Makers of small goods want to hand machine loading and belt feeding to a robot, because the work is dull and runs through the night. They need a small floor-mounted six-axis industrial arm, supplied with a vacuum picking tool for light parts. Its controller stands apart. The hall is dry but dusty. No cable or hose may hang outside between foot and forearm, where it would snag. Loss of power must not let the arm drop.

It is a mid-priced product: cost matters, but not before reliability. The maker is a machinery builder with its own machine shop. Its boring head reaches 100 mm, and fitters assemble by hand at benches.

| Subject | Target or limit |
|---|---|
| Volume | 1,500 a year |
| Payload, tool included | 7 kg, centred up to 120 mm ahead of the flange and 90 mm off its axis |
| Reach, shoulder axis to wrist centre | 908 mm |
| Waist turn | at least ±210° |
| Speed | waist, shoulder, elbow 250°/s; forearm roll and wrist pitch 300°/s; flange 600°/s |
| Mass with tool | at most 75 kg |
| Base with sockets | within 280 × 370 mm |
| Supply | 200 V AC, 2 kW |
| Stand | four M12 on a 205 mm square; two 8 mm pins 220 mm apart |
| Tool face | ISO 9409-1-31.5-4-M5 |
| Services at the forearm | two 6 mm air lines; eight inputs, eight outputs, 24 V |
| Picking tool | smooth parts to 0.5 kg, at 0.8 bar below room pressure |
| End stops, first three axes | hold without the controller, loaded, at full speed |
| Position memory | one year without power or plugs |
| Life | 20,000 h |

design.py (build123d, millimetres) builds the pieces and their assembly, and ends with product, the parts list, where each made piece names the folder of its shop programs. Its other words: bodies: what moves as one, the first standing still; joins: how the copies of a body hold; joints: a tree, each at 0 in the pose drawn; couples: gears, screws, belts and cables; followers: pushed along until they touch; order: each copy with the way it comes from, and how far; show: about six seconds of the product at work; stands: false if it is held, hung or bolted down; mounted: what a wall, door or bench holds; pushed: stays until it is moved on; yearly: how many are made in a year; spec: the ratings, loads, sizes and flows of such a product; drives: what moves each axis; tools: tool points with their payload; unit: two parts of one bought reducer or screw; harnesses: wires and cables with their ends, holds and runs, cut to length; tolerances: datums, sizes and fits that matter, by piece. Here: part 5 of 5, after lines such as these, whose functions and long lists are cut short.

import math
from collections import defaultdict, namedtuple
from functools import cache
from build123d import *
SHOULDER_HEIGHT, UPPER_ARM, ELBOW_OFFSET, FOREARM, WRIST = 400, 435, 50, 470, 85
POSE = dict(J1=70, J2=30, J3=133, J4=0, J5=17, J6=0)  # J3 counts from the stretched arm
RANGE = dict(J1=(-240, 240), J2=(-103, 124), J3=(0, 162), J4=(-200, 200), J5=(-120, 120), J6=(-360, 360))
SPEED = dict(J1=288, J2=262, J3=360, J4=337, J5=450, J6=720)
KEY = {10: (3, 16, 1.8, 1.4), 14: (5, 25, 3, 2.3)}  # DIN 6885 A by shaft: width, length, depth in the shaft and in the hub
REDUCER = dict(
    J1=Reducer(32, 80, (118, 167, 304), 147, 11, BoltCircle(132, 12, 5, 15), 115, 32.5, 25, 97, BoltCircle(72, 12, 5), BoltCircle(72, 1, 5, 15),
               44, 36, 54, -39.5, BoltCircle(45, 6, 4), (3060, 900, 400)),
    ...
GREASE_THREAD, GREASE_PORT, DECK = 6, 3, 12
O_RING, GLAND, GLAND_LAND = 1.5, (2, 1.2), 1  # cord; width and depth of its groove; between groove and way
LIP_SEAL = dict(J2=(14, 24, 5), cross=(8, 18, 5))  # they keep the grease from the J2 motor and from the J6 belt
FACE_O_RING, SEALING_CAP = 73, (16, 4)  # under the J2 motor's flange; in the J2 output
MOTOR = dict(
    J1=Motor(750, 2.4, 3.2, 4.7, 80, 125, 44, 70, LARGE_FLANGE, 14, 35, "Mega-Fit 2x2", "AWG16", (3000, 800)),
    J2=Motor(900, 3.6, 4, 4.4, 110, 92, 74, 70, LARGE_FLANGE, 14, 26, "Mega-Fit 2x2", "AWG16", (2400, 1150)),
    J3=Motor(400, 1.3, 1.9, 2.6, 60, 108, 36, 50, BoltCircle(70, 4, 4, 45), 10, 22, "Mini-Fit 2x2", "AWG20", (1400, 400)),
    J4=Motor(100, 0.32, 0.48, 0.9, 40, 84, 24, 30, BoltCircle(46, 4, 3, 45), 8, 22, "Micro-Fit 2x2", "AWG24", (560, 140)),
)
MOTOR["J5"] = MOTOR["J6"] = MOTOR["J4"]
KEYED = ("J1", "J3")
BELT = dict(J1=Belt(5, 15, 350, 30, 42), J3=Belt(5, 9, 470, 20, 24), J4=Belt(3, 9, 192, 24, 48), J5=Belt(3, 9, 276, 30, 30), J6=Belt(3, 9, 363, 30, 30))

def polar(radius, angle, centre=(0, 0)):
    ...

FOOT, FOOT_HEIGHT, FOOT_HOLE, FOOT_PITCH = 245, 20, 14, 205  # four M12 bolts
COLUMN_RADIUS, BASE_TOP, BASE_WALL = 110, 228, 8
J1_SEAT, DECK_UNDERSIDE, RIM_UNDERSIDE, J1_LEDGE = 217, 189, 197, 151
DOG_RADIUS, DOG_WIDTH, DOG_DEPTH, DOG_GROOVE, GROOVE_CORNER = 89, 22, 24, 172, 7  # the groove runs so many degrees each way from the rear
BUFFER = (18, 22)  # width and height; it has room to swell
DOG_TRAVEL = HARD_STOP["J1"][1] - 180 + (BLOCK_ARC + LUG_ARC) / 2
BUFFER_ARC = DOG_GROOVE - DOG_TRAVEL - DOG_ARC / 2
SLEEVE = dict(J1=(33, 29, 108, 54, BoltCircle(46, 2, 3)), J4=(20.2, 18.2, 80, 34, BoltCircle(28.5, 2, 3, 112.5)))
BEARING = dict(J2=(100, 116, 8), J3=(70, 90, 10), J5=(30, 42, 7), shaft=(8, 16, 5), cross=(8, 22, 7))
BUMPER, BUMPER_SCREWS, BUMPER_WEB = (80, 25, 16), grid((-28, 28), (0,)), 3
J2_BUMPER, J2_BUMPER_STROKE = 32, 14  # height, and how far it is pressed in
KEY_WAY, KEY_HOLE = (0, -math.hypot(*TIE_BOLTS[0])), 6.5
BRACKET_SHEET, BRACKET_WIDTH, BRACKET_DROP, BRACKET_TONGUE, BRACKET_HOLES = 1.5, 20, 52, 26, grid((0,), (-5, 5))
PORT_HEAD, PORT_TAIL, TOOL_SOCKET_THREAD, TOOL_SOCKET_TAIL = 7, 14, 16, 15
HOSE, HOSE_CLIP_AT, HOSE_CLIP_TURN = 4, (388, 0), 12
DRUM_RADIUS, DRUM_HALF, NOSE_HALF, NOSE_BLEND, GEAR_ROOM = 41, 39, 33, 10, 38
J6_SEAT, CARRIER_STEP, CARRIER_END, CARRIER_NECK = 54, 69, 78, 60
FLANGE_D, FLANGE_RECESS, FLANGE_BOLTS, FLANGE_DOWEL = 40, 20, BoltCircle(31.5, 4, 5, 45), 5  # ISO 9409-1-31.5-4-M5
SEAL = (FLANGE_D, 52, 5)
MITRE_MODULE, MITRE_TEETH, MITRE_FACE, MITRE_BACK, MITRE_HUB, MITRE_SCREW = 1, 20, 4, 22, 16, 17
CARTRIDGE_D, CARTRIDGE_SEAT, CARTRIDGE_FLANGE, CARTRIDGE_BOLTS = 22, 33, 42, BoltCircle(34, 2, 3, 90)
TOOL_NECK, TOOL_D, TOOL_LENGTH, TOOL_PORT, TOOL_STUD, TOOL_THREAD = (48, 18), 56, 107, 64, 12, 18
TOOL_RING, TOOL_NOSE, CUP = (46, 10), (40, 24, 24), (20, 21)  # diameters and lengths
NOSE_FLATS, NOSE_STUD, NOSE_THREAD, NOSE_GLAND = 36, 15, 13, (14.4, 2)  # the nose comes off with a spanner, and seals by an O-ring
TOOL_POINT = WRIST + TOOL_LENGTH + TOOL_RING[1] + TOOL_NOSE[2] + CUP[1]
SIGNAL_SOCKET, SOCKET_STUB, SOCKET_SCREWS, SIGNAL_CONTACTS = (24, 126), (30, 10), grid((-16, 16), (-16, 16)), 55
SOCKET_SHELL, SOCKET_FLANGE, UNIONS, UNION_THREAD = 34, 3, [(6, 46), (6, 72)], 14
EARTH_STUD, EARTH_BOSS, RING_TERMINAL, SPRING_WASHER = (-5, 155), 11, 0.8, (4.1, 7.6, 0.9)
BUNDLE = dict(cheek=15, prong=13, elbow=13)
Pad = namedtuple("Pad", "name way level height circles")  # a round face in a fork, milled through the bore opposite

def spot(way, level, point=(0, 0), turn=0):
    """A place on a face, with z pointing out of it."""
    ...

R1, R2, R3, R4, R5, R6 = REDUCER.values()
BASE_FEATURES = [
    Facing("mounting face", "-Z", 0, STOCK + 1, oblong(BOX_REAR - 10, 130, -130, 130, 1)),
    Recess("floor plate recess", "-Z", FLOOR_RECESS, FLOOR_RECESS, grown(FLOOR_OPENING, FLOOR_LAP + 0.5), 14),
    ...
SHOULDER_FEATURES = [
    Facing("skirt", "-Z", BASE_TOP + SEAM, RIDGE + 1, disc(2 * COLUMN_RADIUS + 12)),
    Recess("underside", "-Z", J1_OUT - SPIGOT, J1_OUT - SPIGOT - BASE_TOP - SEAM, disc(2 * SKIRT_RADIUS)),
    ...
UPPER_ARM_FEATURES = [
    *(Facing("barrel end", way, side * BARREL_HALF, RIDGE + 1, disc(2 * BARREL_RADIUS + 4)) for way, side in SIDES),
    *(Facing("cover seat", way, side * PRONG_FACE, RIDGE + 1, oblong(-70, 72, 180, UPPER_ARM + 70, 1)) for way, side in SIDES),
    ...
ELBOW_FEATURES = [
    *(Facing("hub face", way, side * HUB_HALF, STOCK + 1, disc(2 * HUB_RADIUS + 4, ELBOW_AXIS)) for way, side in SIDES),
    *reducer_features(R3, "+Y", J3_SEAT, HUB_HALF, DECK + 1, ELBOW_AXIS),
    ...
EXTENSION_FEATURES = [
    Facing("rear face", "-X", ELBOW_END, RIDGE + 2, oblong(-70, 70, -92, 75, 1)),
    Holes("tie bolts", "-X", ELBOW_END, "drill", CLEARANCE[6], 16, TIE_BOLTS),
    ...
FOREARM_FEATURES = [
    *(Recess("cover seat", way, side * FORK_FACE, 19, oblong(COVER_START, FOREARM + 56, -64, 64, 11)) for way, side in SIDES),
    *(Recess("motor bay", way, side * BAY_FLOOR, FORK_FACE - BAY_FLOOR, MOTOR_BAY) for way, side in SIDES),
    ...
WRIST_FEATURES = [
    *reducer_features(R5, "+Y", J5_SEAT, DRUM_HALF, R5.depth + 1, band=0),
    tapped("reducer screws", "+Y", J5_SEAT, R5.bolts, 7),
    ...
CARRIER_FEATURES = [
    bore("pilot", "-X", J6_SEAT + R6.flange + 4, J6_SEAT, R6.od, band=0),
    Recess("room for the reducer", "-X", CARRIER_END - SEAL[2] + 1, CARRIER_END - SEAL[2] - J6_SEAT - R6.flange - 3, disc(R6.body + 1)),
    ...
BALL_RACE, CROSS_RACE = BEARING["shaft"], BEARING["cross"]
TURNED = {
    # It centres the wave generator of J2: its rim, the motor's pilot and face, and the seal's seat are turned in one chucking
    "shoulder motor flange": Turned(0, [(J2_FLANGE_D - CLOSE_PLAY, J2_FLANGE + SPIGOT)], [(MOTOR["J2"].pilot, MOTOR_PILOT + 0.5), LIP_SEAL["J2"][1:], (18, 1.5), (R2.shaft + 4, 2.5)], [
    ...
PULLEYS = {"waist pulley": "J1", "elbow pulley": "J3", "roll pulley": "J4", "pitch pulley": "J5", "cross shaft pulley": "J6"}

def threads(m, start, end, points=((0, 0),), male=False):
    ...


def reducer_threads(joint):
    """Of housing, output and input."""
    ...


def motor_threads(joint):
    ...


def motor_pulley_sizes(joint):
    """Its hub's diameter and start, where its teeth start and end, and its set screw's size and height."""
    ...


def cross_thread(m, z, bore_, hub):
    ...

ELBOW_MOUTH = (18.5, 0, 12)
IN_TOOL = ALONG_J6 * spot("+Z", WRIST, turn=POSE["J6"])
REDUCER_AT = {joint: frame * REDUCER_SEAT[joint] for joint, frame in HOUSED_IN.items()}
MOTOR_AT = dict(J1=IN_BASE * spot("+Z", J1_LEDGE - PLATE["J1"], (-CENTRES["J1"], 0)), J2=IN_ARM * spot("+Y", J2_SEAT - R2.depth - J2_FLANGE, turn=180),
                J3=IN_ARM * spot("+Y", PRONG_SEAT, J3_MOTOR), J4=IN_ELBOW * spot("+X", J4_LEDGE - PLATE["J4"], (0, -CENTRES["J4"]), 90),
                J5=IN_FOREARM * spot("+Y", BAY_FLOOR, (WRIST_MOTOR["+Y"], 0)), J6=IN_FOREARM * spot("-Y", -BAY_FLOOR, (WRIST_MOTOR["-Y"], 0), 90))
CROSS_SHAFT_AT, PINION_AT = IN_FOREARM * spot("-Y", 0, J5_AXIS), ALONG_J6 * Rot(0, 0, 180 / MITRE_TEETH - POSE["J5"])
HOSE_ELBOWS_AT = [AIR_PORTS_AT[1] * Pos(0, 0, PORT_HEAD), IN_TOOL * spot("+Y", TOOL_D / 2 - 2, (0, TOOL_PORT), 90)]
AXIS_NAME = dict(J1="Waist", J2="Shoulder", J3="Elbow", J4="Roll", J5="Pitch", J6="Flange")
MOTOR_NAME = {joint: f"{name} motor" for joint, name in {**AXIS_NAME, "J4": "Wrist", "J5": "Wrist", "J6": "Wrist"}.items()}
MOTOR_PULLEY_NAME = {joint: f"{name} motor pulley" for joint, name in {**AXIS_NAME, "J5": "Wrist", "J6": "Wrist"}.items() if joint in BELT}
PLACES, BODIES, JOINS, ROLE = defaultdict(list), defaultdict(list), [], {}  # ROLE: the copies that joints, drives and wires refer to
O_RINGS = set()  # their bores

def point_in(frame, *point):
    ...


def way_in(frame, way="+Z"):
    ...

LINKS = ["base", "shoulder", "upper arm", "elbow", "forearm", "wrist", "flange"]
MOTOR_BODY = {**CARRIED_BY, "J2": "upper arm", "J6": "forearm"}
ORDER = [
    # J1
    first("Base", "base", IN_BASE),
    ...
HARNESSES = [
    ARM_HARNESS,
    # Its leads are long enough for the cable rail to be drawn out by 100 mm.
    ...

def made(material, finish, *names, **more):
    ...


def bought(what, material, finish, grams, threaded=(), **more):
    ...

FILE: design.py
def drive_pieces(joint):
    unit, servo, name = REDUCER[joint], MOTOR[joint], AXIS_NAME[joint]
    ratings = "{} N m at 2000 rpm, {} N m mean, {} N m peak".format(*unit.rated)
    gearing = f"strain wave reducer, {'hollow ' * (joint in SLEEVE)}unit {unit.size}, {unit.ratio} to 1, {ratings}, with crossed roller bearing"
    sold_as = f"AC servo motor {servo.watts} W 200 V, {servo.torque} N m, {servo.side} x {servo.length}, with absolute encoder and 24 V brake {servo.brake} N m"
    pieces = {f"{name} reducer {part}": bought(gearing, "alloy steel", finish, grams, tapped_)
              for part, finish, grams, tapped_ in zip(("housing", "output", "input"), ("grey steel", "bright steel", "bright steel"), unit.grams, reducer_threads(joint))}
    pieces |= {MOTOR_NAME[joint] + part: bought(sold_as, "steel", finish, grams, tapped_)
               for part, finish, grams, tapped_ in zip(("", " rotor"), ("black paint", "bright steel"), servo.grams, motor_threads(joint))}
    if joint in BELT:
        belt, (hub, *_, m, height) = BELT[joint], motor_pulley_sizes(joint)
        pieces[f"{name} belt"] = bought(f"timing belt round-tooth {belt.pitch} mm, {belt.width} wide, endless, {belt.length} long, {belt.length // belt.pitch} teeth",
                                        "rubber", "black rubber", round(belt.length * belt.width * belt.pitch / 1450), flexible=True)
        pieces[MOTOR_PULLEY_NAME[joint]] = bought(f"timing pulley round-tooth {belt.pitch} mm, {belt.driver} teeth, for {belt.width} wide, bore {servo.shaft}" + ", keyway" * (joint in KEYED), "aluminium",
                                                  "aluminium", round(belt.width * (belt.driver * belt.pitch) ** 2 / 3800), cross_thread(m, height, servo.shaft, hub))
    if joint in KEYED:
        width, length, *_ = KEY[servo.shaft]
        pieces[f"{name} motor key"] = bought(f"parallel key DIN6885 A {width} x {width} x {length}, steel C45", "steel C45", "bright steel", round(width ** 2 * length / 133, 1))
    return pieces


def bearing_pieces(name, joint, grams):
    what = "thin section ball bearing {} x {} x {}, sealed, C3 clearance".format(*BEARING[joint])
    return {f"{name} {part} ring": bought(what, "bearing steel", "ground steel", grams / 2) for part in ("inner", "outer")}


WHITE, STANDARD = "#f1f2ee", {"Cap screw": "ISO4762", "Button screw": "ISO7380", "Hex screw": "ISO4017", "Set screw": "ISO4026", "Dowel": "ISO2338"}
PIECES = {
    **made("cast iron", f"{WHITE} paint", "Base"),
    # The foundry delivers the aluminium castings solution treated and aged to T6.
    **made("aluminium A356", f"{WHITE} paint", "Shoulder", "Upper arm", "Elbow", "Elbow extension", "Forearm"),
    **made("aluminium 6061-T6", f"{WHITE} paint", "Wrist housing"),
    **made("aluminium 6061-T6", "dark grey anodised", "Flange carrier"),
    **made("PC-ABS", f"{WHITE} plastic", "Left shoulder cover", "Right shoulder cover", "Left arm cover", "Right arm cover", "Forearm cover"),
    **made("steel DC01", f"{WHITE} paint", "Connector cover", "Battery cover", "Turret lid"),
    **made("aluminium 5052-H32", f"{WHITE} paint", "Elbow hatch", "Belt hatch", "Forearm hatch", "Root plate"),
    **made("steel DC01", "black paint", "Blanking plate"),
    **made("steel DC01", "zinc steel", "Floor plate", "Cable bracket", "Shoulder bearing retainer", "Elbow bearing retainer", "Wrist bearing retainer"),
    **made("stainless steel 304", "stainless steel", "Journal shim", "Pinion shim"),
    **made("mild steel S235", "zinc steel", "Waist motor plate", "Elbow motor plate", "Roll motor plate", "Small motor plate", "Cable rail"),
    **made("steel C45", "blackened steel", "Shoulder journal", "Elbow journal", "Wrist journal", "Shoulder motor flange", "Cross shaft", "Pinion shaft", "Stop dog", "Stop block",
           "Shoulder centring flange", "Elbow centring flange", "Wrist centring bush"),
    **made("stainless steel 303", "stainless steel", "Tool flange", "Roll cable sleeve"),
    **made("aluminium 7075-T6", "anodised aluminium", "Pinion housing", *(name.capitalize() for name in PULLEYS)),
    **made("acetal (POM)", "white plastic", "Waist cable sleeve", "Roll cable guide"),
    **made("aluminium 6061-T6", "black anodised", "Tool body", threads=threads(TOOL_STUD, TOOL_LENGTH - NOSE_GLAND[1], TOOL_LENGTH - TOOL_THREAD)),
    **made("aluminium 6061-T6", "black anodised", "Tool nose", threads=threads(TOOL_STUD, NOSE_THREAD - TOOL_RING[1] - NOSE_STUD, -TOOL_RING[1] - NOSE_STUD, male=True)),
    **made("aluminium 6061-T6", "anodised aluminium", "Tool ring"),
    **made("foam", "grey rubber", "Connector gasket", "Battery gasket", "Shoulder gasket", "Arm gasket", "Turret gasket", "Hatch gasket", "Belt hatch gasket",
           "Root gasket", "Forearm gasket"),
    **made("FR4", "green", "Battery board", "Relay board"),
    **{name: piece for joint in POSE for name, piece in drive_pieces(joint).items()},
    **bearing_pieces("Shoulder bearing", "J2", 116), **bearing_pieces("Elbow bearing", "J3", 134), **bearing_pieces("Wrist bearing", "J5", 26),
    # The bearings of the two geared shafts of J6 are pressed on both rings, so they are C3 too.
    **{f"{name} {part} ring": {"bought": "deep groove ball bearing {}-2Z, {} x {} x {}, C3 clearance".format(number, *sizes), "material": "bearing steel", "finish": "ground steel"}
       for name, number, sizes in (("Shaft bearing", 688, BALL_RACE), ("Cross shaft bearing", 608, CROSS_RACE)) for part in ("inner", "outer")},
    "Mitre gear": bought(f"mitre gear module {MITRE_MODULE}, {MITRE_TEETH} teeth, bore {BALL_RACE[0]}, hardened", "hardened steel", "blackened steel", 16,
                         cross_thread(3, MITRE_SCREW, BALL_RACE[0], MITRE_HUB)),
    "Flange seal": bought("rotary shaft seal {} x {} x {}".format(*SEAL), "rubber NBR", "black rubber", 8),  # sold oversize, drawn as fitted
    "Motor shaft seal": bought("rotary shaft seal {} x {} x {}, FKM".format(*LIP_SEAL["J2"]), "rubber FKM", "brown rubber", 3),
    "Cross shaft seal": bought("rotary shaft seal {} x {} x {}, FKM".format(*LIP_SEAL["cross"]), "rubber FKM", "brown rubber", 2),
    "Sealing cap": bought("rubber-covered sealing cap {} x {}".format(*SEALING_CAP), "rubber NBR", "black rubber", 1),
    "Hole plug": bought(f"push-in blanking plug for a {KEY_HOLE} mm hole", "HDPE", "white plastic", 0.2),
    "Grease nipple": bought("flush grease nipple DIN 3405 A M6", "steel", "zinc steel", 2, threads(GREASE_THREAD, 0, -5.5, male=True)),
    "Drain plug": {"bought": f"ISO4026 M{GREASE_THREAD}x6"},  # with thread sealant
    **{f"P-clip {d}": bought(f"P-clip {d} mm, rubber-lined steel, M4", "steel", "black rubber", 7) for d in BUNDLE.values()},
    "Power socket": bought("heavy-duty bulkhead socket 16 B, 40 crimp contacts and leading earth, 500 V 16 A", "aluminium", "grey paint", 290),
    "Signal socket": bought(f"circular flange socket, {SIGNAL_CONTACTS} crimp contacts, 60 V 3 A, conductive shell", "aluminium", "nickel", 60),
    "Tool socket": bought("panel socket M12 A, 12 pins, front mount M16x1.5, with leads, 30 V 1.5 A", "brass", "nickel", 22, threads(TOOL_SOCKET_THREAD, 0, -TOOL_SOCKET_TAIL, male=True)),
    "Air union": bought("push-in bulkhead union, 6 mm tube, M14x1", "brass", "nickel", 22, threads(UNION_THREAD, 0, -14, male=True)),
    "Union nut": bought("panel nut M14x1", "brass", "nickel", 3, threads(UNION_THREAD, 0, 4)),
    "Air port": bought("push-in bulkhead connector, 6 mm tube to M5, M14x1, 10 bar", "brass", "nickel", 24,
                       threads(UNION_THREAD, 0, -PORT_TAIL, male=True) + threads(5, PORT_HEAD, 1.5)),
    "O-ring": {"bought": f"ORING {TOOL_STUD}x{O_RING}"},
    **{f"O-ring {bore_}": {"bought": f"ORING {bore_}x{O_RING}"} for bore_ in sorted(O_RINGS)},
    "Push-in elbow": bought("push-in elbow M5, 4 mm tube, swivelling, 10 bar", "brass", "black plastic", 5, threads(5, 0, -4, male=True)),
    "Hose clip": bought(f"self-adhesive tube clip {HOSE} mm", "PA6", "white plastic", 0.4),
    "Tongue cap": bought(f"rubber end cap for {BRACKET_WIDTH} x {BRACKET_SHEET} strip", "rubber EPDM", "black rubber", 0.7),  # drawn as stretched on
    "Port plug": bought("screw plug M5 with seal", "brass", "nickel", 2, threads(5, 0, -4, male=True)),
    "Cup fitting": bought("suction cup nipple M5", "brass", "nickel", 2, threads(5, 0, -4.5, male=True)),
    "Suction cup": bought(f"bellows suction cup {CUP[0]} mm", "rubber NBR", "black rubber", 3),
    "Cell": bought("lithium cell ER6 3.6 V 2 Ah, with leads and plug", "steel", "violet plastic", 17),
    "Cell holder": bought("snap holder for three AA cells", "PA6", "black plastic", 9),
    "Stop buffer": bought("polyurethane buffer bar {} x {} x {:.0f}, 95 Shore A".format(*BUFFER, DOG_RADIUS * math.radians(BUFFER_ARC)), "TPU", "amber rubber", 54),
    "Bumper": bought("polyurethane bumper block {} x {} x {}, 95 Shore A, two counterbored holes".format(*BUMPER), "TPU", "#dcddd8 plastic", 55),
    "Shoulder bumper": bought("polyurethane bumper block {} x {} x {}, 95 Shore A, two counterbored holes".format(*BUMPER[:2], J2_BUMPER), "TPU", "#dcddd8 plastic", 90),
    "Spring washer": bought("spring lock washer M4, DIN 127 B, {} x {} x {}".format(*SPRING_WASHER), "zinc steel", "zinc steel", 0.2),
    "Earth stud": {"bought": "STUD M4x12"},
    "Earth nut": {"bought": "ISO4032 M4"},
    "Standoff": {"bought": "STANDOFF M3x8"},
    **{name: {"bought": name.replace(kind, norm).split(",")[0]} for name in PLACES for kind, norm in STANDARD.items() if name.startswith(kind)},
}


def hinge(name, on, moves, frame, **more):
    return {"name": name, "type": "hinge", "on": on, "moves": moves, "at": point_in(frame, 0, 0, 0), "axis": way_in(frame), **more}


def held_close(features, position):
    """Bearing bores, pilots, dowel holes and seats of a housing."""
    bores = [{"at": point_in(spot(f.way, f.level, f.circles[0][:2]), 0, 0, f.height / 2), "d": 2 * f.circles[0][2], "size": "H7", "position": position, "ra": 1.6,
              **CLOSER.get(f.name, {}), **(MILLED_BORE if 2 * f.circles[0][2] > LARGEST_BORED else {})} for f in features if getattr(f, "fit", False)]
    pins = [{"at": point_in(spot(f.way, f.level, point), 0, 0, -f.depth / 2), "d": f.d, "size": "H7", "position": position}
            for f in features if getattr(f, "kind", "") in ("ream", "bore") for point in f.points]
    seats = [{"at": point_in(spot(f.way, f.level, polar(f.circles[0][2] - 2, 7, f.circles[0])), 0, 0, 0), "place": 0.04 if isinstance(f, Pad) else 0.05}
             for f in features if f.name in ("output pad", "journal seat", "reducer seat")]
    return {"general": "ISO 2768-mK", "features": bores + pins + seats}


def fits_of(name, outside=(), inside=(), more=()):
    """The close diameters of a turned piece: the number of each step, and its band on the size as drawn."""
    spec, features = TURNED[name.lower()], []
    for steps, bands in ((spec.outside, outside), (spec.inside, inside)):
        for k, band in dict(bands).items():
            features.append({"at": [steps[k][0] / 2, 0, spec.start + sum(step[1] for step in steps[:k]) + steps[k][1] / 2], "size": band, "ra": 0.8, **dict(more)})
    return {"general": "ISO 2768-fH", "features": features + held_close(spec.features, 0.05)["features"]}


def pose(seconds, **angles):
    return {"move": {joint: angles.get(joint, 0) for joint in POSE}, "seconds": seconds}


# Turns of the wave generator for one of the joint: with the circular spline held it runs backward; with the flexspline held, forward,
# and once more unless its motor rides on the circular spline (J2).
INPUT_RATIO = dict(J1=-R1.ratio, J2=R2.ratio, J3=R3.ratio + 1, J4=-R4.ratio, J5=R5.ratio + 1, J6=-R6.ratio)
# Lasting and peak N m at the joint: motor x ratio x 0.75 at most, and no more than the reducer's mean and peak.
TORQUE = dict(J1=(118, 304), J2=(215, 395), J3=(82, 178), J4=(21, 64), J5=(18, 43), J6=(9, 18))
HOUSINGS = {"Base": BASE_FEATURES, "Shoulder": SHOULDER_FEATURES, "Upper arm": UPPER_ARM_FEATURES, "Elbow": ELBOW_FEATURES, "Elbow extension": EXTENSION_FEATURES,
            "Forearm": FOREARM_FEATURES, "Wrist housing": WRIST_FEATURES, "Flange carrier": CARRIER_FEATURES}
POSITION, CONCENTRIC = 0.03, {"position": 0.025}
FOOT_POSITION = 0.05  # of the dowel holes in the foot, from the J1 bore
# The long links hold their bores less closely to the datum; mastering takes that up, and the two bores of each axis are cut in line, in one set-up.
LINK_POSITION = {"Shoulder": 0.04, "Upper arm": 0.07, "Forearm": 0.04}
# The rigid wave generators of J2 and J6 run within 0.03 of the centre, as play and scatter add up; the J6 reducer's seat and bore are the wrist housing's datums.
CLOSER = {"bearing seat": {"size": "H6"}, **{name: {"size": "JS6", "position": 0.02} for name in ("J6 reducer bore", "pinion housing bore")}}
LARGEST_BORED, MILLED_BORE = 100, {"size": "H7"}  # bores beyond the boring head's range are milled round
FITS = {"Shoulder journal": [{0: "h6", 1: "h6"}], "Elbow journal": [{0: "h6", 1: "h6"}], "Wrist journal": [{0: "h6", 1: "h6"}, {0: "H6", 2: "H6"}],
        "Shoulder centring flange": [{1: "h6"}], "Elbow centring flange": [{1: "h6"}], "Wrist centring bush": [{0: "h6", 2: "h6"}],
        "Shoulder motor flange": [{0: "js6"}, {0: "JS6", 1: "H8"}, CONCENTRIC], "Pinion housing": [{0: "js6"}, {0: "H6", 2: "H6"}, CONCENTRIC],
        "Pinion shaft": [{0: "js6", 2: "h6"}], "Cross shaft": [{0: "js6", 3: "h7"}],
        "Tool flange": [{0: "h8"}, {0: "H7", 2: "H7"}], "Tool body": [{0: "h8"}]}
PAYLOAD, ARM_GRAMS, TOOL_GRAMS = 7, 67000, 600  # the tool's mass is an estimate, and is part of the payload

product = {
    "name": "Six-axis industrial arm, 7 kg, with vacuum tool",
    "yearly": 1500,
    "pieces": PIECES,
    "bodies": dict(BODIES),
    "joins": JOINS,
    "joints": [
        *(hinge(joint, on, moves, REDUCER_AT[joint], range=[limit - POSE[joint] for limit in RANGE[joint]]) for joint, on, moves in zip(POSE, LINKS, LINKS[1:])),
        *(hinge(f"{joint} input", on, f"{joint} input", REDUCER_AT[joint]) for joint, on in {**MOTOR_BODY, "J6": "wrist"}.items()),
        *(hinge(f"{joint} motor", MOTOR_BODY[joint], f"{joint} motor", MOTOR_AT[joint]) for joint in BELT),
        hinge("cross shaft", "wrist", "cross shaft", CROSS_SHAFT_AT),
        hinge("stop dog", "base", "stop dog", REDUCER_AT["J1"], range=[-DOG_TRAVEL, DOG_TRAVEL]),
    ],
    # The J6 motor turns with J5 as well (see "with" under drives); its couple gives the share of J6 alone
    "couples": [
        *({"follows": f"{joint} input", "drive": joint, "ratio": ratio, "unit": True,
           "between": [f"{AXIS_NAME[joint]} reducer {part}-1" for part in ("input", "housing" if ratio > 0 else "output")]} for joint, ratio in INPUT_RATIO.items()),
        {"follows": "cross shaft", "drive": "J6 input", "ratio": -1, "between": ["Mitre gear-2", "Mitre gear-1"]},
        *({"follows": f"{joint} motor", "drive": "cross shaft" if joint == "J6" else f"{joint} input",
           "between": [ROLE[joint, "driver"], ROLE[joint, "driven"]], "belt": f"{AXIS_NAME[joint]} belt-1"} for joint in BELT),
    ],
    "followers": [{"joint": "stop dog", "between": ["Stop dog-1", "Stop block-1"], "pushed": True}],
    "drives": [{"joint": joint, "by": [ROLE[joint, "motor"], ROLE[joint, "rotor"]], "rated": rated, "peak": peak, "speed": SPEED[joint], "brake": True,
                **({"with": "J5"} if joint == "J6" else {})} for joint, (rated, peak) in TORQUE.items()],
    "tools": [{"on": "Tool flange-1", "at": point_in(IN_TOOL, 0, 0, 0), "payload_kg": PAYLOAD}],
    "tolerances": {
        **{name: held_close(features, LINK_POSITION.get(name, POSITION)) for name, features in HOUSINGS.items()},
        **{name: fits_of(name, *bands) for name, bands in FITS.items()},
        "Base": {**held_close(BASE_FEATURES, FOOT_POSITION), "datums": [[COLUMN_RADIUS, 0, 0], [R1.body / 2, 0, (DECK_UNDERSIDE + J1_SEAT) / 2]]},
        "Wrist housing": {**held_close(WRIST_FEATURES, POSITION), "datums": [[J6_SEAT, NOSE_HALF - 2, 0], [(CARTRIDGE_SEAT + J6_SEAT) / 2, 0, R6.body / 2]]},
    },
    "harnesses": HARNESSES,
    "order": ORDER,
    "show": [pose(0.6, J2=-15, J3=-5, J5=20), pose(1.1, J1=-120, J2=-15, J3=-5, J5=20, J6=-180), pose(0.6, J1=-120, J2=12, J3=-4, J5=-8, J6=-180),
             pose(0.6, J1=-120, J2=-15, J3=-5, J5=20, J6=-180), pose(1.2, J1=-50, J2=-25, J3=-25, J4=-90, J5=60), pose(1, J1=-50, J2=-25, J3=-25, J4=60, J5=60, J6=180),
             pose(1.1, J2=-15, J3=-5, J5=20), pose(0.6)],
    "stands": False,
    "mounted": ["Base-1"],
    # The air in the tool is drawn from the cup to the hose, at 0.8 bar under the room's pressure
    "spec": {"grams": ARM_GRAMS + TOOL_GRAMS, "volts": 200, "watts": 2000, "mates": [["Tool flange-1", f"PCD {FLANGE_BOLTS.pcd}"], ["Base-1", f"holes {FOOT_PITCH}"]],
             "flows": [{"of": "air", "bar": 0.8, "bore": 2, "in": point_in(HOSE_ELBOWS_AT[1], ELBOW_MOUTH[0] - 2, *ELBOW_MOUTH[1:]),
                        "out": point_in(IN_TOOL, 0, 0, TOOL_POINT - WRIST - 3)}]},
}
